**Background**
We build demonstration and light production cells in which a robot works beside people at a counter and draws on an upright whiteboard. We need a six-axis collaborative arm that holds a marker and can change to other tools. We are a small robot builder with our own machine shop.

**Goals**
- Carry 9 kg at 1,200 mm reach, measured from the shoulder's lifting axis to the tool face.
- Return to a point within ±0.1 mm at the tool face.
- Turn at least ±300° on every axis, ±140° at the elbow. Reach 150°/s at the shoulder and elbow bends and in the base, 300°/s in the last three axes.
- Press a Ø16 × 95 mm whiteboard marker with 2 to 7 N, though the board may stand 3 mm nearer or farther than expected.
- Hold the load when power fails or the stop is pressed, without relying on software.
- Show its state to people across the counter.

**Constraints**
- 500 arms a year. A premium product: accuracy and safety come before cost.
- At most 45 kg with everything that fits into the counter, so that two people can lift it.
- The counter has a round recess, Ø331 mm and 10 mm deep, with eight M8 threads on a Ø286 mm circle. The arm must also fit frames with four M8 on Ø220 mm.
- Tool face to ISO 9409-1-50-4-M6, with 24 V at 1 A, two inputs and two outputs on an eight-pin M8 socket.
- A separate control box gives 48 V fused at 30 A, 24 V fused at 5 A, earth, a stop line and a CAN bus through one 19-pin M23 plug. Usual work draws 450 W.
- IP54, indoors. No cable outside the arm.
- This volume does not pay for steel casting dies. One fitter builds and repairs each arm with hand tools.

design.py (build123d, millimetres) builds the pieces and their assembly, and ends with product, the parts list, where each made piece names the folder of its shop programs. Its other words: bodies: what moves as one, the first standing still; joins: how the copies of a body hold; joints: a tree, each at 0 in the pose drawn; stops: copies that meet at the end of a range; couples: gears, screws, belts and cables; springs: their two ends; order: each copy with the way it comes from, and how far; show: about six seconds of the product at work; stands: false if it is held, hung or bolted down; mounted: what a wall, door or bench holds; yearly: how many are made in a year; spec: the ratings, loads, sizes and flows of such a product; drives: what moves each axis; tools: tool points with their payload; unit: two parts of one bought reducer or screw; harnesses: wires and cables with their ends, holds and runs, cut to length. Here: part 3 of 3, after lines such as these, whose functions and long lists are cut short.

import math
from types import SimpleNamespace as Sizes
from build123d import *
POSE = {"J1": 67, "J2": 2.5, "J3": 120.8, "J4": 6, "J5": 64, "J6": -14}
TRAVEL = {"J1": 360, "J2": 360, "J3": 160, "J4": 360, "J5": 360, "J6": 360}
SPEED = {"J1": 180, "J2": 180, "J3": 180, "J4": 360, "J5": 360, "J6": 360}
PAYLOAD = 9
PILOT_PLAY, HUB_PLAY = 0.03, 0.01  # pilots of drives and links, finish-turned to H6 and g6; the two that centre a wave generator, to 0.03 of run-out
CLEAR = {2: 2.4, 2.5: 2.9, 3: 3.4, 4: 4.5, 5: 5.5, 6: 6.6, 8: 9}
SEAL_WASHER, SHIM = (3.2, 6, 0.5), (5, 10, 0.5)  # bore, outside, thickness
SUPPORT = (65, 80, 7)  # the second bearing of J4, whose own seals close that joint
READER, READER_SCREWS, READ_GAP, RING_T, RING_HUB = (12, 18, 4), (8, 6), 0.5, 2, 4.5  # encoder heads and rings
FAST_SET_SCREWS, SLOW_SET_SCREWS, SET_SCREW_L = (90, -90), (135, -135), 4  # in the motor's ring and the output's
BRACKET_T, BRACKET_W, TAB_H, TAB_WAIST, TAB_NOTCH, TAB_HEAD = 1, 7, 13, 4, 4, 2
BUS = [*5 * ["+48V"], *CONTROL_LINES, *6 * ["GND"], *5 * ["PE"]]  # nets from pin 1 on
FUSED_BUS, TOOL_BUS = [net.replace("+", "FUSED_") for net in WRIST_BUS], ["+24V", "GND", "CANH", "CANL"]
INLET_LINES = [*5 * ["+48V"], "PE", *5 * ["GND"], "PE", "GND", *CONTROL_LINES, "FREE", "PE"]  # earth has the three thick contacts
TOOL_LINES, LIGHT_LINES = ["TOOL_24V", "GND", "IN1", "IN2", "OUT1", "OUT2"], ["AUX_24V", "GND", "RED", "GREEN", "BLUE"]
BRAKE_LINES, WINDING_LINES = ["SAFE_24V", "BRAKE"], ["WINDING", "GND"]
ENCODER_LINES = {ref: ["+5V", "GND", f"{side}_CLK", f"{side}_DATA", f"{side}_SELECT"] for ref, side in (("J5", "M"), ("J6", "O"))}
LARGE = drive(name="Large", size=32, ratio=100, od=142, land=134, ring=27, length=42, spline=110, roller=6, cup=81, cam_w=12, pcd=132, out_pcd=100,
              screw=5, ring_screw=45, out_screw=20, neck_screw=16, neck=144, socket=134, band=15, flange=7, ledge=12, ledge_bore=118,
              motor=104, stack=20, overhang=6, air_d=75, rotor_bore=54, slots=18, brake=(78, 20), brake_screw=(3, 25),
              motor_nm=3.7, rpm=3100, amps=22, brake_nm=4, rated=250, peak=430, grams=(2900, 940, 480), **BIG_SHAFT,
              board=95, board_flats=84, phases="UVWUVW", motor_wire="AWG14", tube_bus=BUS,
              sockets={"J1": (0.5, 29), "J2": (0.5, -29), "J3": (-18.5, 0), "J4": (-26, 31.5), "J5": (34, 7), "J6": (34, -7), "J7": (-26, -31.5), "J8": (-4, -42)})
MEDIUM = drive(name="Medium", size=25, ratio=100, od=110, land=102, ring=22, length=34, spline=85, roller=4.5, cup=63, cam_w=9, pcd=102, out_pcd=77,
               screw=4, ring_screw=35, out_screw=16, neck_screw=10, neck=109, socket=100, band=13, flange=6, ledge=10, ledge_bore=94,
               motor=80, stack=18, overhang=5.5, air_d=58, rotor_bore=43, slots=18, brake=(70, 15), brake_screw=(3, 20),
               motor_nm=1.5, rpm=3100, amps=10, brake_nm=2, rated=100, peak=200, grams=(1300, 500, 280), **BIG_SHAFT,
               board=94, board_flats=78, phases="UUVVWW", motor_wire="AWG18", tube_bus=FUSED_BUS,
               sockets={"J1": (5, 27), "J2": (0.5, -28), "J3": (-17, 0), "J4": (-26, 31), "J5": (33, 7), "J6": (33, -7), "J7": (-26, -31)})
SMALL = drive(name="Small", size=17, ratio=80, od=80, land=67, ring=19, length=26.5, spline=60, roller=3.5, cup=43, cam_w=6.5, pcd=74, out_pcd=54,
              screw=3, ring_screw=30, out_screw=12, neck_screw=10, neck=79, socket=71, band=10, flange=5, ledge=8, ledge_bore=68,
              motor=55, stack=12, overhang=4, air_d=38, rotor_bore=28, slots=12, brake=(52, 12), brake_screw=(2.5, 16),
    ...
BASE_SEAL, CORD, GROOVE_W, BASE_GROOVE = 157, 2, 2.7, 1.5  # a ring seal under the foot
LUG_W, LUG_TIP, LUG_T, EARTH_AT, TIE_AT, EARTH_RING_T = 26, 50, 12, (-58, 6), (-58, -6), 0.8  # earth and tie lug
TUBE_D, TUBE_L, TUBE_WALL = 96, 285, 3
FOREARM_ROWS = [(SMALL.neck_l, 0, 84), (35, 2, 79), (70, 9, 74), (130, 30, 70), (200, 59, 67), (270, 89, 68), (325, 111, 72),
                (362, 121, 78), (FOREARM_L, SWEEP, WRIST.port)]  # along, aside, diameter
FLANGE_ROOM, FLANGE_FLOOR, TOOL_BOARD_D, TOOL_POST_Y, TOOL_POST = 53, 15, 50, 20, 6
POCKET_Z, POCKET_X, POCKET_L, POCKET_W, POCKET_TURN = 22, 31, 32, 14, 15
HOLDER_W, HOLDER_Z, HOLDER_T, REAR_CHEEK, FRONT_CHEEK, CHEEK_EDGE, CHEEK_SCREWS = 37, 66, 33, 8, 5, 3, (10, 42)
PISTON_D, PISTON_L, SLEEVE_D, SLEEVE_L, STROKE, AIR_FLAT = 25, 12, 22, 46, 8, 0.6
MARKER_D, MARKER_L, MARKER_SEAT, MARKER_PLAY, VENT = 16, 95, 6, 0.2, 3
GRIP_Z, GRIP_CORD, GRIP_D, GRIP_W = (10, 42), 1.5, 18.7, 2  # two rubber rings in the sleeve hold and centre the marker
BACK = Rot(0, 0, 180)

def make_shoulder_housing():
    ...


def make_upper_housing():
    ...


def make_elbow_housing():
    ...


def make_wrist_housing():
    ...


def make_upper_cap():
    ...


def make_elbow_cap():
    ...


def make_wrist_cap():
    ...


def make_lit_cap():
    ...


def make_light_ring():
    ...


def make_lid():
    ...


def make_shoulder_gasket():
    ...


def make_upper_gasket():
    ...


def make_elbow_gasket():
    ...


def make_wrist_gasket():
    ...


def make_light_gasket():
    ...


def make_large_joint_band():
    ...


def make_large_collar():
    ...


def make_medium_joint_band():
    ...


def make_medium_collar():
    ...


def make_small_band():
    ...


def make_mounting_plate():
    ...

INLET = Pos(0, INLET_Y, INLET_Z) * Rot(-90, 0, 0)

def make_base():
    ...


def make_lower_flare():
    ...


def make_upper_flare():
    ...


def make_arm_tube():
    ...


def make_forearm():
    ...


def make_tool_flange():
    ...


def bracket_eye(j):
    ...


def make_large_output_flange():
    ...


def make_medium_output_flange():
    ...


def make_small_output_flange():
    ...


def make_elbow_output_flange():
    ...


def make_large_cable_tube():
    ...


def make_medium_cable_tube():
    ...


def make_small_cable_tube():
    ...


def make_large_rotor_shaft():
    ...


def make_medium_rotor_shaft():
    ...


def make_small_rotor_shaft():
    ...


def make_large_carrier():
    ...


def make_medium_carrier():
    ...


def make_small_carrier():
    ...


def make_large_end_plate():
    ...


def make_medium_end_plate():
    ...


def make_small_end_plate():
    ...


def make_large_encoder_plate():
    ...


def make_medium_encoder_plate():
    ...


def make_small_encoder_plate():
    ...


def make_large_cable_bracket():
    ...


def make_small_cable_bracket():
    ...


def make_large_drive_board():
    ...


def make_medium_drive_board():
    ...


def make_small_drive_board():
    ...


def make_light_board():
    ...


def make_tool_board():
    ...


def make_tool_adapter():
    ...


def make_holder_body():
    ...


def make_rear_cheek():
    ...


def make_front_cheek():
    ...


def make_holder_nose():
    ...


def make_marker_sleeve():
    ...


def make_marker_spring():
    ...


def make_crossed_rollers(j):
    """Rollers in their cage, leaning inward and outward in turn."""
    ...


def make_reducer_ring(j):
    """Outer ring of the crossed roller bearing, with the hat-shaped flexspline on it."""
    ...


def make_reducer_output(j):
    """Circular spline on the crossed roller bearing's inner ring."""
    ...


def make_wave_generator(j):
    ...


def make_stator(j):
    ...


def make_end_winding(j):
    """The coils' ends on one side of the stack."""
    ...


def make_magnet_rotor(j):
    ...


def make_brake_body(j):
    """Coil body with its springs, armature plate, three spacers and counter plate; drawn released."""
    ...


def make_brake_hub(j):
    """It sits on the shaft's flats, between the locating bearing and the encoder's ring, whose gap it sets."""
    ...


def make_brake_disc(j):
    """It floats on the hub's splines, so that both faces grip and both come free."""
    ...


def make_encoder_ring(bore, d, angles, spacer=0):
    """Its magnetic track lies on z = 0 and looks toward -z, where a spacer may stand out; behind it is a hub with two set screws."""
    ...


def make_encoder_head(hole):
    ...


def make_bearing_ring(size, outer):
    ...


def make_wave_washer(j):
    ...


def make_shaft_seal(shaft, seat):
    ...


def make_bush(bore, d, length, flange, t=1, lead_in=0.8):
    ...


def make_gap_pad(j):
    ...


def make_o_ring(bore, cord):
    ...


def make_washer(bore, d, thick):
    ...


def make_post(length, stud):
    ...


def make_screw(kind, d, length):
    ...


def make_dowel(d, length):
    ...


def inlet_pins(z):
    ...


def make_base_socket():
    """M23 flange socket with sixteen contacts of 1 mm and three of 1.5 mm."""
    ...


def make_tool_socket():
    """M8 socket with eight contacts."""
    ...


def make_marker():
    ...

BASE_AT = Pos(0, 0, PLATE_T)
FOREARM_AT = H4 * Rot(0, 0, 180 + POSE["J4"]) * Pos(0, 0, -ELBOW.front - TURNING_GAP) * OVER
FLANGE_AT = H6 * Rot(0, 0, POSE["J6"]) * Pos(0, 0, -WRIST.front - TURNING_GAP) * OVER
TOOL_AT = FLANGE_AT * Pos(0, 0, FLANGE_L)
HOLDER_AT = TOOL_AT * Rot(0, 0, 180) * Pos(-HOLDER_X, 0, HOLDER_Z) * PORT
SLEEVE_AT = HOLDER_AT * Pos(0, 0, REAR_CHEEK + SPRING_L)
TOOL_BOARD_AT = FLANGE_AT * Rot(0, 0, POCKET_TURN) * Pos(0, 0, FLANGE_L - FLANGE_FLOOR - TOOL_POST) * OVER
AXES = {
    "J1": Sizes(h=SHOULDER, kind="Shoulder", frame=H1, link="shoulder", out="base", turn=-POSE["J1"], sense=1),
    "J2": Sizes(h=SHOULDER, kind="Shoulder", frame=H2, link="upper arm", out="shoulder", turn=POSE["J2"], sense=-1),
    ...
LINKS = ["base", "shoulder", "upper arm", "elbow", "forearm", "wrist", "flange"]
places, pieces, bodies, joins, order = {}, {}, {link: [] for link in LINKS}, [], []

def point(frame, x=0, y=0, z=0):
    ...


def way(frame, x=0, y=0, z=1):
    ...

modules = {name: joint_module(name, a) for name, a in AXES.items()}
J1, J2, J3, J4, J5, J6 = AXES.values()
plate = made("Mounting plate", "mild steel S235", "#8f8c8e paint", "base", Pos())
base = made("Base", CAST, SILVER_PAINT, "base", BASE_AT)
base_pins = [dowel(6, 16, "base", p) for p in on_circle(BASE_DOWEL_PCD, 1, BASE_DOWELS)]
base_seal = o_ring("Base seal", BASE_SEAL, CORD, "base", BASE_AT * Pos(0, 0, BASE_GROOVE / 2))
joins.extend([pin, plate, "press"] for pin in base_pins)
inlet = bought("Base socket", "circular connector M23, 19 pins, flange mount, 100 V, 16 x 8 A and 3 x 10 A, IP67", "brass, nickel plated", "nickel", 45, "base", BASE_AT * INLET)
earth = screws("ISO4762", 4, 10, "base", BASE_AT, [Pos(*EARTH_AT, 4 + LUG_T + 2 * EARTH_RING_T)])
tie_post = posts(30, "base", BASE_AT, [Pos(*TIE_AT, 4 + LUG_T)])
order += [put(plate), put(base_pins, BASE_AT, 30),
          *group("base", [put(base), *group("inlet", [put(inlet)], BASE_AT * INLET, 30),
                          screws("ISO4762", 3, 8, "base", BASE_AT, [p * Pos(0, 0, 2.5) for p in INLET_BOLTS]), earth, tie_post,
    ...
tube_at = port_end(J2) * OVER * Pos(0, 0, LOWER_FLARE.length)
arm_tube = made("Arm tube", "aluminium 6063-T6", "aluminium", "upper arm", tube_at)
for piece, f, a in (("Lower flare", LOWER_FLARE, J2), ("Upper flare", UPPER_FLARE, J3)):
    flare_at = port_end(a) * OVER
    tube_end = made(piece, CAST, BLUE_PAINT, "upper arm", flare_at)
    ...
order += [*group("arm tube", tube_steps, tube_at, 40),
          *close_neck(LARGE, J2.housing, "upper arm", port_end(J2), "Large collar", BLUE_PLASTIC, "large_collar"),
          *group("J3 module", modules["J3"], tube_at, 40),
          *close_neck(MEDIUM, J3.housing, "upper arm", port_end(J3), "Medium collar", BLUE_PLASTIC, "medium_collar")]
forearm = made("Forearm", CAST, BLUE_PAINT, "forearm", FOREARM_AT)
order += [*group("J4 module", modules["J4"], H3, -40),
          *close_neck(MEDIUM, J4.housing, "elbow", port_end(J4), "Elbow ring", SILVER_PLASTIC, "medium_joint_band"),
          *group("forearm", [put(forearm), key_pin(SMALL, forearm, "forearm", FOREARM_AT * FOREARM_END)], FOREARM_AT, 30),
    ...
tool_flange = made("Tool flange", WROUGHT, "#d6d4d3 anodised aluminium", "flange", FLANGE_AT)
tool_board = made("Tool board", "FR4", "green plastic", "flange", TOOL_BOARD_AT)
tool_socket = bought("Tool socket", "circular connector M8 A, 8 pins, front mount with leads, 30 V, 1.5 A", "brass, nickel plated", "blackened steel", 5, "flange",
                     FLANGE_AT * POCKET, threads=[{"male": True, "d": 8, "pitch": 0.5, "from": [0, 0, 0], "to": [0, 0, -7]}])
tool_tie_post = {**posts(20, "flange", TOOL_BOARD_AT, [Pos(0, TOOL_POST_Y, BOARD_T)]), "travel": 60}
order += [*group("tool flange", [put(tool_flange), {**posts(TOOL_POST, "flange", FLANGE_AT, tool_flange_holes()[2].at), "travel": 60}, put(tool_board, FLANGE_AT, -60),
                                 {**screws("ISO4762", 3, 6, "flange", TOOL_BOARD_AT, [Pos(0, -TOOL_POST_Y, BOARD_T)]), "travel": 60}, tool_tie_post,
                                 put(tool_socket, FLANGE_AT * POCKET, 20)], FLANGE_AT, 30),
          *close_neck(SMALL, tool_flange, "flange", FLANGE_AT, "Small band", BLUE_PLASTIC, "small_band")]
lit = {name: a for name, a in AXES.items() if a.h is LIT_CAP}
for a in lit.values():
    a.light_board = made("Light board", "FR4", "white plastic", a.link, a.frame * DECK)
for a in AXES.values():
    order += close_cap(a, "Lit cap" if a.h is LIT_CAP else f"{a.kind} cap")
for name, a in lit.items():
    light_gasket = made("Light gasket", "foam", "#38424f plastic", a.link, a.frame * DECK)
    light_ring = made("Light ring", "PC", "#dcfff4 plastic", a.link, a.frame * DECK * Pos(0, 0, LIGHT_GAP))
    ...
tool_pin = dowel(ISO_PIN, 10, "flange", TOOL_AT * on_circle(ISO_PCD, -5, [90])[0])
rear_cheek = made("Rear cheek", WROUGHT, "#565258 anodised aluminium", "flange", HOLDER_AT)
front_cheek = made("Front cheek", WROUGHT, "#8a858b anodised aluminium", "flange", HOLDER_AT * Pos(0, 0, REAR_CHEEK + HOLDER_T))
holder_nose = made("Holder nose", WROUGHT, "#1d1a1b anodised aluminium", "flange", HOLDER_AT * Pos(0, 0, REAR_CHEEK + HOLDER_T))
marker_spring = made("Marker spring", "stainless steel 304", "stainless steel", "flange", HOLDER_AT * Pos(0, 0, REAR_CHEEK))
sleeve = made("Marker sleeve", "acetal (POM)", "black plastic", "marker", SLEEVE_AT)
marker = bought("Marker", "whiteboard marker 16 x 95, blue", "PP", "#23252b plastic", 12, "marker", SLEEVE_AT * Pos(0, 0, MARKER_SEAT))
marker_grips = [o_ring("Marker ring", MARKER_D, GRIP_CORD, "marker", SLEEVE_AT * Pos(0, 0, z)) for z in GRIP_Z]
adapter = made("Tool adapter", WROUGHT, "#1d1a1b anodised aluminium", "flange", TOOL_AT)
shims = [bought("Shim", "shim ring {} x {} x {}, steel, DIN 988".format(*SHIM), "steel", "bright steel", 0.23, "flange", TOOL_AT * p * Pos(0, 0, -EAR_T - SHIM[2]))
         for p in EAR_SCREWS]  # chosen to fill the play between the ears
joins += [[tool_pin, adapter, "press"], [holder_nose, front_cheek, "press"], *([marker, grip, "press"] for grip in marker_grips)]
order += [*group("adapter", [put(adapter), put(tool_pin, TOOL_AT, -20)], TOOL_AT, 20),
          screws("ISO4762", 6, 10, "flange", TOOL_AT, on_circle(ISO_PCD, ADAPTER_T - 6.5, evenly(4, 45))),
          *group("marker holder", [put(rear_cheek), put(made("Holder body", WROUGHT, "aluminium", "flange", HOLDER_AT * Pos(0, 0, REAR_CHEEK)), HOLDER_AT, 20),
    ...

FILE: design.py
# ================================================================ wiring
# Two rails, earth, the stop line and the CAN pair come from the control box, which is left out, to the base socket, and pass from drive board to drive board.
# 48 V, fused at 30 A, feeds only the bridges, with 6 A a contact at most; the controller keeps the sum of all axes within it, and the box holds the braking resistor.
# 24 V, fused at 5 A, feeds logic, encoders, brakes, lights and tool. The third board fuses both rails again for the wrist's thinner wires, at 20 A and 3 A.
# Earth goes from the socket to the base's screw, and from there on with the section of the 48 V; the wrist's three earth wires bear its 20 A fuse.
# The stop button opens the 48 V contactors and the stop line RUN (24 V, 6 mA), without which no board can feed its brake, whatever its processors do.
# The 24 V stays on: the gripper holds, the encoders are still read, and once the button is reset a brake can be lifted with no power on the motors.
# Behind a fuse of 1 A each drive board makes 5 V (encoders, CAN) and 3.3 V, and a second 3.3 V for its monitor, which reads RUN and the 48 V by itself.
# The monitor and RUN together switch the feed of the brake (J4) and of the gates' 12 V; a clamp of 40 V across the coil lets the brake close fast.
# Its bridge feeds the motor by J3; it reads the encoders by J5 and J6 and the winding's thermistor by J7. The first two boards feed the light rings by J8.
# The tool board passes 24 V, 1 A to the tool socket, behind a fuse of 1.5 A.
# Into each board: wire and amps of the 48 V, with all motors behind it at their rating or the supply's limit, and of the 24 V
BUS_LOAD = {"J1": ("AWG18", 30, "AWG20", 3.7), "J2": ("AWG18", 30, "AWG20", 3.2), "J3": ("AWG18", 28, "AWG20", 2.7), "J4": ("AWG20", 16.5, "AWG22", 2.3),
            "J5": ("AWG20", 11, "AWG22", 1.9), "J6": ("AWG20", 5.5, "AWG22", 1.5), "Tool": ("AWG22", 0, "AWG22", 1.1)}
COLOURS = {"48V": "red", "24V": "orange", "5V": "red", "GND": "black", "PE": "green-yellow", "CANH": "yellow", "CANL": "green", "U": "brown", "V": "black", "W": "grey",
           "BRAKE": "blue", "WINDING": "white", "CLK": "yellow", "DATA": "white", "SELECT": "green", "RED": "red", "GREEN": "green", "BLUE": "blue",
           "RUN": "violet", "IN1": "white", "IN2": "grey", "OUT1": "pink", "OUT2": "violet"}
harnesses = []


def lead_end(copy, frame, r, z, pitch):
    return {"on": copy, "by": "lead", "at": point(frame, r, 0, z), "out": way(frame, 1, 0, 0), "row": way(frame, 0, 1, 0), "pitch": pitch}


def wire(net, start, end, size, amps):
    return [net, start, end, f"{size} PTFE flex {COLOURS[net.split('>')[-1].split('_')[-1].lstrip('+')]}", round(amps, 2)]


def lead(name, after, unit, socket, length, through, nets, size, amps, cover="twisted"):
    harnesses.append({"name": name, "after": after, "ends": {"unit": unit, "plug": socket}, "runs": [{"via": ["unit", length, *through, "plug"], "cover": cover}],
                      "wires": [wire(net, f"unit.{pin}", f"plug.{pin}", size, amps) for pin, net in enumerate(nets, 1)]})


# Free lengths of the leads of motor, thermistor, brake, motor encoder and output encoder; of the bus, from sockets J1 and J2 to their ties
LEAD_LENGTHS = {"Large": (135, 105, 90, 55, 50), "Medium": (105, 95, 80, 55, 50), "Small": (100, 85, 70, 50, 42)}
LOOP_LENGTHS = {"Shoulder": (53, 48), "Upper": (50, 52), "Elbow": (47, 36), "Wrist": (60, 32)}
for name, a in AXES.items():
    j, seat = a.h.drive, a.seat
    motor_l, thermistor_l, brake_l, *encoder_l = LEAD_LENGTHS[j.name]
    flat, notch, edge, aside = j.motor / 2 + 3.5, j.skirt / 2 + 4, j.board_flats / 2 + 4, j.notch / 2 - 3
    over = lambda ref, up: point(seat, j.sockets[ref][0] - 4, 0.8 * j.sockets[ref][1], j.top_z + up)
    lead(f"{name} motor", a.stator, lead_end(a.coils[1], seat * BACK, j.motor / 2 - 2.5, j.rim_z - 5.2, j.motor / 40 + 0.1),
         {"board": a.board, "ref": "J3", "after": a.bracket}, motor_l,
         [point(seat, -flat, 0, j.deck_z), point(seat, -max(flat, edge), 0, j.top_z), point(seat, (j.sockets["J3"][0] - edge) / 2, 0, j.top_z + (36 if j is LARGE else 24))],
         j.phases, j.motor_wire, j.amps / 2, "ties")
    lead(f"{name} thermistor", a.stator, lead_end(a.coils[1], seat * Rot(0, 0, 180 + math.degrees(aside / flat)), j.motor / 2 - 2.5, j.rim_z - 5.2, 0.8),
         {"board": a.board, "ref": "J7", "after": a.bracket}, thermistor_l,
         [point(seat, -flat, -aside, j.deck_z), point(seat, 2 - edge, -aside, j.top_z), over("J7", 14)], WINDING_LINES, "AWG28", 0)
    lead(f"{name} brake", a.brake, lead_end(a.brake, seat * Rot(0, 0, 180 - math.degrees(aside / notch)), j.brake[0] / 2, j.deck_z + 4, 1),
         {"board": a.board, "ref": "J4", "after": a.bracket}, brake_l,
         [point(seat, -notch, aside, j.plate_z), point(seat, 2 - edge, aside, j.top_z), over("J4", 14)], BRAKE_LINES, "AWG26", 0.33)
    for what, head, ref, z, length in zip(("motor", "output"), a.heads, ENCODER_LINES, (j.plate_z - READER[2] / 2, j.plate_top + READER[2] / 2), encoder_l):
        x, y = j.sockets[ref]
        lead(f"{name} {what} encoder", a.bracket, lead_end(head, seat * Pos(0, y / 2, 0), j.reader_x + READER[0], z, 0.9), {"board": a.board, "ref": ref}, length,
             [point(seat, notch - 2, y, z), point(seat, edge - 2, y, j.board_z), point(seat, (x + edge - 2) / 2, y, j.top_z + 13)], ENCODER_LINES[ref], "AWG30", 0.06)
for name, a in lit.items():
    lead(f"{name} light", a.bracket, {"board": a.light_board, "ref": "J1"}, {"board": a.board, "ref": "J8"}, 75,
         [point(a.seat, 4, -12, LARGE.top_z + 30), point(a.seat, -8, -20, LARGE.top_z + 30)], LIGHT_LINES, "AWG26", 0.12, "ties")
lead("Tool lines", tool_socket, lead_end(tool_socket, FLANGE_AT * Rot(0, 0, POCKET_TURN + 180), 7 - POCKET_X, POCKET_Z, 0.9), {"board": tool_board, "ref": "J2"}, 30, [],
     TOOL_LINES, "AWG26", 1, "ties")


def tube_side(a):
    """A section's end at socket J1: its plug, its tie on the bracket's tab, the loop between them, and the way down the cable tube."""
    j, tab = a.h.drive, a.h.drive.top_z + a.h.posts[0] + TAB_H - TAB_HEAD - TAB_NOTCH / 2
    x, y = j.sockets["J1"]
    return Sizes(plug={"board": a.board, "ref": "J1", "fitted_in_place": True, "keyed": "by a white sleeve"}, nets=j.tube_bus,
                 tie={"tie": a.bracket, "at": point(a.seat, z=tab), "along": way(a.seat)},
                 loop=[point(a.seat, x / 2, y / 2, tab + y / 2 + 3)], loop_l=LOOP_LENGTHS[a.kind][0], on=[point(a.seat, z=z) for z in (j.plate_z, 0, j.floor - 5)])


def port_side(a):
    """A section's end at socket J2: its plug, a loop to its tie on the bracket's finger, and the way past the board's flat into the port."""
    j = a.h.drive
    finger = (BRACKET_W + TAB_NOTCH) / 2 - bracket_eye(j).X
    return Sizes(plug={"board": a.board, "ref": "J2", "keyed": "by a blue sleeve"}, nets=j.port_bus,
                 tie={"tie": a.bracket, "at": point(a.seat, finger, -j.finger_y, j.top_z + a.h.posts[0] + BRACKET_T + j.tab_x), "along": way(a.seat, 1, 0, 0)},
                 loop=[], loop_l=LOOP_LENGTHS[a.kind][1], on=[point(a.seat, j.board / 2 + 3, -j.finger_y, j.plate_z)])


def pins_of(nets, net):
    return [pin for pin, name in enumerate(nets, 1) if name.replace("FUSED_", "+") == net]


def bus_section(load, after, near, far, length, through=(), ends=(), runs=(), earth=(), **middle):
    """The bus between two boards. It is sleeved from each plug through its tie; across a joint its wires lie loose, and twist along the axis."""
    heavy, amps, light, control = BUS_LOAD[load]
    loads = {"+48V": (heavy, amps), "GND": (heavy, amps + control), "+24V": (light, control), "RUN": ("AWG24", 0.01), **({} if earth else {"PE": (heavy, 0)})}
    found = list(earth)
    for net, (size, load_amps) in loads.items():
        pairs = list(zip(pins_of(near.nets, net), pins_of(far.nets, net)))
        found += [wire(">".join(dict.fromkeys((near.nets[p - 1], far.nets[q - 1]))), f"near.{p}", f"far.{q}", size, load_amps / len(pairs)) for p, q in pairs]
    # The CAN pair has a lay of 15 mm and no jacket, so it twists as freely as its two wires: a joint's full turn changes the lay by less than a tenth
    can = {"kind": "2xAWG26 twisted pair, thin-wall PTFE flex, torsion-rated, no jacket", "d": 1.6, "from": "near", "to": "far",
           "cores": [[net, *(str(end.nets.index(net) + 1) for end in (near, far)), COLOURS[net], 0.05] for net in ("CANH", "CANL")]}
    loops = [{"via": [name, end.loop_l, *end.loop, f"{name} tie"], "cover": "braid"} for name, end in (("near", near), ("far", far))]
    harnesses.append({"name": f"Bus to {load}", "after": after, "ends": {"near": near.plug, "far": far.plug, **dict(ends)}, "holds": {"near tie": near.tie, "far tie": far.tie},
                      "runs": [*loops, {"via": ["near tie", length, *near.on, *through, *reversed(far.on), "far tie"], **middle}, *runs], "wires": found, "cables": [can]})


INLET_BACK = BASE_AT * INLET * Pos(0, 0, -14)
at_inlet = Sizes(plug={"on": inlet, "by": "solder", "at": point(INLET_BACK), "out": way(INLET_BACK, z=-1),
                       "pins": {str(pin): point(INLET_BACK * p) for pin, p in enumerate(inlet_pins(0), 1)}},
                 nets=INLET_LINES, tie={"tie": tie_post["put"][0], "at": point(BASE_AT, TIE_AT[0] + 8, TIE_AT[1], 36), "along": [0, -0.6, 0.8]}, loop=[], loop_l=115,
                 on=[point(BASE_AT, -38, -20, 56), point(BASE_AT, -8, -8, 68)])
at_shoulder = tube_side(J1)
for later in (at_inlet.tie, at_shoulder.tie, at_shoulder.plug):
    later["after"] = "@J1 module"
at_tool = Sizes(plug={"board": tool_board, "ref": "J1", "after": tool_socket}, nets=TOOL_BUS,
                tie={"tie": tool_tie_post["put"][0], "at": point(TOOL_BOARD_AT, 0, TOOL_POST_Y - 5, 12), "along": way(TOOL_BOARD_AT, 1, 0, 0.8), "after": tool_socket},
                loop=[point(TOOL_BOARD_AT, -14, 9, 16)], loop_l=37, on=[point(TOOL_BOARD_AT, 6, 8, 18)])
# Each earth contact has one wire. Two ring terminals for 4 to 6 mm2 lie under the base's screw: one gathers these wires, the other those that go on
earth_rings = {name: {"on": earth["put"][0], "by": "ring M4", "mm2": 6, "at": point(BASE_AT, *EARTH_AT, 4 + LUG_T + k * EARTH_RING_T), "out": out, "after": earth["put"][0]}
               for k, (name, out) in enumerate((("earth in", [0.8, 0.6, 0]), ("earth on", [0, 1, 0])))}

bus_section("J1", inlet, at_inlet, at_shoulder, 285, ends=earth_rings, runs=[["near", 92, "earth in"], ["earth on", 70, point(BASE_AT, -54, 38, 26), "near tie"]],
            earth=[*(wire("PE", f"near.{pin}", "earth in.1", "1.5 mm2", 0) for pin in pins_of(INLET_LINES, "PE")),
                   *(wire("PE", "earth on.1", f"far.{pin}", BUS_LOAD["J1"][0], 0) for pin in pins_of(BUS, "PE"))])
bus_section("J2", "@J2 module", port_side(J1), tube_side(J2), 290)
bus_section("J3", "@J3 module", port_side(J2), port_side(J3), 580, [point(tube_at), point(tube_at, z=TUBE_L)], cover="braid")
bus_section("J4", "@J4 module", tube_side(J3), port_side(J4), 240)
bus_section("J5", "@J5 module", tube_side(J4), port_side(J5), 645, [point(FOREARM_AT, x, 0, z) for z, x, _ in FOREARM_ROWS[2:-1:2]])
bus_section("J6", "@J6 module", tube_side(J5), port_side(J6), 225)
bus_section("Tool", "@tool flange", tube_side(J6), at_tool, 175)


def copies(piece, shape):
    return [frame * shape for frame in places[piece]]


if __name__ == "__main__":
    assembly = Compound(children=[
        *copies("Shoulder housing", make_shoulder_housing()),  # Shoulder housing
        *copies("Dowel 3x10", make_dowel(3, 10)),  # Dowel 3x10
        *copies("Large carrier", make_large_carrier()),  # Large carrier
        *copies("Large shaft seal", make_shaft_seal(*LARGE.seal)),  # Large shaft seal
        *copies("Large stator", make_stator(LARGE)),  # Large stator
        *copies("Large end winding", make_end_winding(LARGE)),  # Large end winding
        *copies("Large rotor shaft", make_large_rotor_shaft()),  # Large rotor shaft
        *copies("Large magnet rotor", make_magnet_rotor(LARGE)),  # Large magnet rotor
        *copies("Bearing 30x42 inner ring", make_bearing_ring(LARGE.bearing, outer=False)),  # Bearing 30x42 inner ring
        *copies("Bearing 30x42 outer ring", make_bearing_ring(LARGE.bearing, outer=True)),  # Bearing 30x42 outer ring
        *copies("Large end plate", make_large_end_plate()),  # Large end plate
        *copies("Cap screw 3x10", make_screw("ISO4762", 3, 10)),  # Cap screw 3x10
        *copies("Large brake body", make_brake_body(LARGE)),  # Large brake body
        *copies("Large brake hub", make_brake_hub(LARGE)),  # Large brake hub
        *copies("Large brake disc", make_brake_disc(LARGE)),  # Large brake disc
        *copies("Large motor encoder ring", make_encoder_ring(LARGE.tail, LARGE.encoder, FAST_SET_SCREWS)),  # Large motor encoder ring
        *copies("Large encoder plate", make_large_encoder_plate()),  # Large encoder plate
        *copies("Motor encoder head", make_encoder_head(2)),  # Motor encoder head
        *copies("Output encoder head", make_encoder_head(CLEAR[2])),  # Output encoder head
        *copies("Large reducer flexspline", make_reducer_ring(LARGE)),  # Large reducer flexspline
        *copies("Large reducer rollers", make_crossed_rollers(LARGE)),  # Large reducer rollers
        *copies("Large reducer circular spline", make_reducer_output(LARGE)),  # Large reducer circular spline
        *copies("Large reducer wave generator", make_wave_generator(LARGE)),  # Large reducer wave generator
        *copies("Large wave washer", make_wave_washer(LARGE)),  # Large wave washer
        *copies("Large output flange", make_large_output_flange()),  # Large output flange
        *copies("Large cable tube", make_large_cable_tube()),  # Large cable tube
        *copies("Large cable bush", make_bush(*LARGE.bush)),  # Large cable bush
        *copies("Large output seal", make_shaft_seal(LARGE.land, LARGE.seal_od)),  # Large output seal
        *copies("Bearing 20x27 inner ring", make_bearing_ring(SMALL.bearing, outer=False)),  # Bearing 20x27 inner ring
        *copies("Bearing 20x27 outer ring", make_bearing_ring(SMALL.bearing, outer=True)),  # Bearing 20x27 outer ring
        *copies("Large output encoder ring", make_encoder_ring(LARGE.tube + PILOT_PLAY, LARGE.encoder, SLOW_SET_SCREWS, READER[2] + READ_GAP)),  # Large output encoder ring
        *copies("Large gap pad", make_gap_pad(LARGE)),  # Large gap pad
        *copies("Large drive board", make_large_drive_board()),  # Large drive board
        *copies("Post 15+6", make_post(15, 6)),  # Post 15+6
        *copies("Large cable bracket", make_large_cable_bracket()),  # Large cable bracket
        *copies("Cap screw 3x25", make_screw("ISO4762", 3, 25)),  # Cap screw 3x25
        *copies("Set screw 3x4", make_screw("ISO4026", 3, 4)),  # Set screw 3x4
        *copies("Cap screw 2x10", make_screw("ISO4762", 2, 10)),  # Cap screw 2x10
        *copies("Cap screw 3x40", make_screw("ISO4762", 3, 40)),  # Cap screw 3x40
        *copies("Post 12+6", make_post(12, 6)),  # Post 12+6
        *copies("Dowel 3x8", make_dowel(3, 8)),  # Dowel 3x8
        *copies("Cap screw 5x45", make_screw("ISO4762", 5, 45)),  # Cap screw 5x45
        *copies("Cap screw 3x12", make_screw("ISO4762", 3, 12)),  # Cap screw 3x12
        *copies("Cap screw 5x20", make_screw("ISO4762", 5, 20)),  # Cap screw 5x20
        *copies("Post 40+6", make_post(40, 6)),  # Post 40+6
        *copies("Post 20+6", make_post(20, 6)),  # Post 20+6
        *copies("Upper housing", make_upper_housing()),  # Upper housing
        *copies("Medium carrier", make_medium_carrier()),  # Medium carrier
        *copies("Medium stator", make_stator(MEDIUM)),  # Medium stator
        *copies("Medium end winding", make_end_winding(MEDIUM)),  # Medium end winding
        *copies("Medium rotor shaft", make_medium_rotor_shaft()),  # Medium rotor shaft
        *copies("Medium magnet rotor", make_magnet_rotor(MEDIUM)),  # Medium magnet rotor
        *copies("Medium end plate", make_medium_end_plate()),  # Medium end plate
        *copies("Medium brake body", make_brake_body(MEDIUM)),  # Medium brake body
        *copies("Medium brake hub", make_brake_hub(MEDIUM)),  # Medium brake hub
        *copies("Medium brake disc", make_brake_disc(MEDIUM)),  # Medium brake disc
        *copies("Medium encoder plate", make_medium_encoder_plate()),  # Medium encoder plate
        *copies("Medium reducer flexspline", make_reducer_ring(MEDIUM)),  # Medium reducer flexspline
        *copies("Medium reducer rollers", make_crossed_rollers(MEDIUM)),  # Medium reducer rollers
        *copies("Medium reducer circular spline", make_reducer_output(MEDIUM)),  # Medium reducer circular spline
        *copies("Medium reducer wave generator", make_wave_generator(MEDIUM)),  # Medium reducer wave generator
        *copies("Medium output flange", make_medium_output_flange()),  # Medium output flange
        *copies("Medium cable tube", make_medium_cable_tube()),  # Medium cable tube
        *copies("Medium output seal", make_shaft_seal(MEDIUM.land, MEDIUM.seal_od)),  # Medium output seal
        *copies("Medium drive board", make_medium_drive_board()),  # Medium drive board
        *copies("Post 8+6", make_post(8, 6)),  # Post 8+6
        *copies("Cap screw 3x20", make_screw("ISO4762", 3, 20)),  # Cap screw 3x20
        *copies("Cap screw 4x35", make_screw("ISO4762", 4, 35)),  # Cap screw 4x35
        *copies("Cap screw 4x16", make_screw("ISO4762", 4, 16)),  # Cap screw 4x16
        *copies("Elbow housing", make_elbow_housing()),  # Elbow housing
        *copies("Small carrier", make_small_carrier()),  # Small carrier
        *copies("Small shaft seal", make_shaft_seal(*SMALL.seal)),  # Small shaft seal
        *copies("Small stator", make_stator(SMALL)),  # Small stator
        *copies("Small end winding", make_end_winding(SMALL)),  # Small end winding
        *copies("Small rotor shaft", make_small_rotor_shaft()),  # Small rotor shaft
        *copies("Small magnet rotor", make_magnet_rotor(SMALL)),  # Small magnet rotor
        *copies("Small end plate", make_small_end_plate()),  # Small end plate
        *copies("Small brake body", make_brake_body(SMALL)),  # Small brake body
        *copies("Small brake hub", make_brake_hub(SMALL)),  # Small brake hub
        *copies("Small brake disc", make_brake_disc(SMALL)),  # Small brake disc
        *copies("Small motor encoder ring", make_encoder_ring(SMALL.tail, SMALL.encoder, FAST_SET_SCREWS)),  # Small motor encoder ring
        *copies("Small encoder plate", make_small_encoder_plate()),  # Small encoder plate
        *copies("Small reducer flexspline", make_reducer_ring(SMALL)),  # Small reducer flexspline
        *copies("Small reducer rollers", make_crossed_rollers(SMALL)),  # Small reducer rollers
        *copies("Small reducer circular spline", make_reducer_output(SMALL)),  # Small reducer circular spline
        *copies("Small reducer wave generator", make_wave_generator(SMALL)),  # Small reducer wave generator
        *copies("Small wave washer", make_wave_washer(SMALL)),  # Small wave washer
        *copies("Elbow output flange", make_elbow_output_flange()),  # Elbow output flange
        *copies("Small cable tube", make_small_cable_tube()),  # Small cable tube
        *copies("Small cable bush", make_bush(*SMALL.bush)),  # Small cable bush
        *copies("Bearing 65x80 inner ring", make_bearing_ring(SUPPORT, outer=False)),  # Bearing 65x80 inner ring
        *copies("Bearing 65x80 outer ring", make_bearing_ring(SUPPORT, outer=True)),  # Bearing 65x80 outer ring
        *copies("Bearing 15x21 inner ring", make_bearing_ring(SMALL.steady, outer=False)),  # Bearing 15x21 inner ring
        *copies("Bearing 15x21 outer ring", make_bearing_ring(SMALL.steady, outer=True)),  # Bearing 15x21 outer ring
        *copies("Small output encoder ring", make_encoder_ring(SMALL.tube + PILOT_PLAY, SMALL.encoder, SLOW_SET_SCREWS, READER[2] + READ_GAP)),  # Small output encoder ring
        *copies("Small gap pad", make_gap_pad(SMALL)),  # Small gap pad
        *copies("Small drive board", make_small_drive_board()),  # Small drive board
        *copies("Post 10+6", make_post(10, 6)),  # Post 10+6
        *copies("Small cable bracket", make_small_cable_bracket()),  # Small cable bracket
        *copies("Cap screw 2.5x16", make_screw("ISO4762", 2.5, 16)),  # Cap screw 2.5x16
        *copies("Cap screw 3x30", make_screw("ISO4762", 3, 30)),  # Cap screw 3x30
        *copies("Cap screw 2x8", make_screw("ISO4762", 2, 8)),  # Cap screw 2x8
        *copies("Wrist housing", make_wrist_housing()),  # Wrist housing
        *copies("Small output flange", make_small_output_flange()),  # Small output flange
        *copies("Small output seal", make_shaft_seal(SMALL.land, SMALL.seal_od)),  # Small output seal
        *copies("Post 25+6", make_post(25, 6)),  # Post 25+6
        *copies("Mounting plate", make_mounting_plate()),  # Mounting plate
        *copies("Base", make_base()),  # Base
        *copies("Dowel 6x16", make_dowel(6, 16)),  # Dowel 6x16
        *copies("Base seal", make_o_ring(BASE_SEAL, CORD)),  # Base seal
        *copies("Base socket", make_base_socket()),  # Base socket
        *copies("Cap screw 4x10", make_screw("ISO4762", 4, 10)),  # Cap screw 4x10
        *copies("Post 30+6", make_post(30, 6)),  # Post 30+6
        *copies("Cap screw 3x8", make_screw("ISO4762", 3, 8)),  # Cap screw 3x8
        *copies("Sunk screw 5x16", make_screw("ISO10642", 5, 16)),  # Sunk screw 5x16
        *copies("Base band", make_large_joint_band()),  # Base band
        *copies("Cap screw 8x16", make_screw("ISO4762", 8, 16)),  # Cap screw 8x16
        *copies("Shoulder ring", make_large_joint_band()),  # Shoulder ring
        *copies("Arm tube", make_arm_tube()),  # Arm tube
        *copies("Lower flare", make_lower_flare()),  # Lower flare
        *copies("Dowel 5x16", make_dowel(5, 16)),  # Dowel 5x16
        *copies("Upper flare", make_upper_flare()),  # Upper flare
        *copies("Large collar", make_large_collar()),  # Large collar
        *copies("Sunk screw 4x10", make_screw("ISO10642", 4, 10)),  # Sunk screw 4x10
        *copies("Medium collar", make_medium_collar()),  # Medium collar
        *copies("Forearm", make_forearm()),  # Forearm
        *copies("Elbow ring", make_medium_joint_band()),  # Elbow ring
        *copies("Sunk screw 3x10", make_screw("ISO10642", 3, 10)),  # Sunk screw 3x10
        *copies("Small band", make_small_band()),  # Small band
        *copies("Wrist ring", make_small_band()),  # Wrist ring
        *copies("Tool flange", make_tool_flange()),  # Tool flange
        *copies("Tool board", make_tool_board()),  # Tool board
        *copies("Tool socket", make_tool_socket()),  # Tool socket
        *copies("Post 6+6", make_post(6, 6)),  # Post 6+6
        *copies("Cap screw 3x6", make_screw("ISO4762", 3, 6)),  # Cap screw 3x6
        *copies("Light board", make_light_board()),  # Light board
        *copies("Shoulder gasket", make_shoulder_gasket()),  # Shoulder gasket
        *copies("Lit cap", make_lit_cap()),  # Lit cap
        *copies("Sealing washer", make_washer(*SEAL_WASHER)),  # Sealing washer
        *copies("Upper gasket", make_upper_gasket()),  # Upper gasket
        *copies("Upper cap", make_upper_cap()),  # Upper cap
        *copies("Elbow gasket", make_elbow_gasket()),  # Elbow gasket
        *copies("Elbow cap", make_elbow_cap()),  # Elbow cap
        *copies("Wrist gasket", make_wrist_gasket()),  # Wrist gasket
        *copies("Wrist cap", make_wrist_cap()),  # Wrist cap
        *copies("Light gasket", make_light_gasket()),  # Light gasket
        *copies("Light ring", make_light_ring()),  # Light ring
        *copies("Lid", make_lid()),  # Lid
        *copies("Tapping screw 2.9x16", make_screw("TAPPING", 2.9, 16)),  # Tapping screw 2.9x16
        *copies("Dowel 6x10", make_dowel(6, 10)),  # Dowel 6x10
        *copies("Rear cheek", make_rear_cheek()),  # Rear cheek
        *copies("Front cheek", make_front_cheek()),  # Front cheek
        *copies("Holder nose", make_holder_nose()),  # Holder nose
        *copies("Marker spring", make_marker_spring()),  # Marker spring
        *copies("Marker sleeve", make_marker_sleeve()),  # Marker sleeve
        *copies("Marker", make_marker()),  # Marker
        *copies("Marker ring", make_o_ring(MARKER_D, GRIP_CORD)),  # Marker ring
        *copies("Tool adapter", make_tool_adapter()),  # Tool adapter
        *copies("Shim", make_washer(*SHIM)),  # Shim
        *copies("Cap screw 6x10", make_screw("ISO4762", 6, 10)),  # Cap screw 6x10
        *copies("Holder body", make_holder_body()),  # Holder body
        *copies("Button screw 5x25", make_screw("ISO7380", 5, 25)),  # Button screw 5x25
        *copies("Button screw 5x20", make_screw("ISO7380", 5, 20)),  # Button screw 5x20
    ])


STROKES = [(-4.4, 0.7, 2.1, 17.5, 10.2, -8.7, 0, 0.3), (-6.7, 2.2, 0.8, 19, 11.8, -10.3, 5, 0.3), (-5.4, 0.2, -5.2, 15.2, 11.3, -11.6, 5, 0.3),
           (-5.2, -3.3, -12.1, 11, 11.1, -13.7, 5, 0.3), (-9.1, -6.6, -2.8, 13.7, 16.2, -15.6, 5, 0.3), (-14.2, -11.5, 2.6, 13.6, 22.6, -19.5, 5, 0.3),
           (-17.1, -15.7, 1.1, 9.1, 26, -23.6, 5, 0.3), (-22.2, -13.9, 11.7, 16.1, 33.1, -23.7, 5, 0.3), (-24.8, -9.8, 17.3, 24, 34.4, -20.5, 5, 0.3),
           (-21.2, -5.1, 17.2, 28.3, 26.7, -15.4, 5, 0.3), (-16, -1.9, 13.7, 26.8, 20, -12.5, 5, 0.3), (-11, 0.8, 8.5, 23.6, 15.1, -10.8, 5, 0.3),
           (-6.7, 2.2, 0.8, 19, 11.8, -10.3, 5, 0.3), (11.3, -3.6, 3.4, 5, 1.1, 3.2, 0, 0.4), (20, -8, -10, 45, 10, -120, 0, 0.7),
           (0, 0, 0, 0, 0, 0, 0, 0.9)]

product = {
    "name": "Six-axis collaborative arm with marker holder",
    "yearly": 500,
    "pieces": pieces,
    "bodies": bodies,
    "joins": joins,
    "joints": [
        *[{"name": name, "type": "hinge", "on": LINKS[k], "moves": LINKS[k + 1], "at": point(a.seat, z=-a.h.drive.ring / 2), "axis": way(a.frame, z=a.sense),
           "range": [-TRAVEL[name] - POSE[name], TRAVEL[name] - POSE[name]]} for k, (name, a) in enumerate(AXES.items())],
        *[{"name": f"{name} rotor", "type": "hinge", "on": a.link, "moves": f"{name} rotor", "at": point(a.seat), "axis": way(a.frame, z=a.sense)} for name, a in AXES.items()],
        {"name": "marker", "type": "slide", "on": "flange", "moves": "marker", "at": point(SLEEVE_AT), "axis": way(SLEEVE_AT, z=-1), "range": [0, STROKE]}],
    "stops": [{"joint": "marker", "at": 0, "between": [sleeve, holder_nose]}, {"joint": "marker", "at": STROKE, "between": [sleeve, rear_cheek]}],
    # The flexspline is held and the circular spline gives the output, so a rotor makes ratio + 1 turns
    "couples": [{"follows": f"{name} rotor", "drive": name, "ratio": (a.h.drive.ratio + 1) * (1 if a.driver == a.spline else -1), "between": [a.cam, a.driver], "unit": True}
                for name, a in AXES.items()],
    # Rated: motor torque x turns x 0.67, within the reducer's largest average torque; peak: the reducer's repeated peak
    "drives": [{"joint": name, "by": [a.stator, a.magnets], "rated": a.h.drive.rated, "peak": a.h.drive.peak, "speed": SPEED[name], "brake": True} for name, a in AXES.items()],
    "tools": [{"on": tool_flange, "at": point(TOOL_AT), "payload_kg": PAYLOAD}],
    "springs": [{"copy": marker_spring, "from": ["flange", point(HOLDER_AT, z=REAR_CHEEK)], "to": ["marker", point(SLEEVE_AT)]}],
    "harnesses": harnesses,
    "order": order,
    "show": [{"light": True, "seconds": 0.2}, *({"move": dict(zip([*AXES, "marker"], stroke)), "seconds": stroke[-1]} for stroke in STROKES)],
    "stands": False,
    "mounted": [plate],  # it lies flush in the counter, whose eight M8 screws are not drawn
    # with 6.6 kg of plate and 0.4 kg of holder; the watts are those of usual work
    "spec": {"grams": 38000, "volts": 48, "watts": 450, "ip": 54, "mates": [[tool_flange, "PCD 50"], [base, "PCD 220"]],
             "loads": [{"on": tool_flange, "newtons": round(9.81 * PAYLOAD), "way": [0, 0, -1], "at": point(TOOL_AT)}]},
}
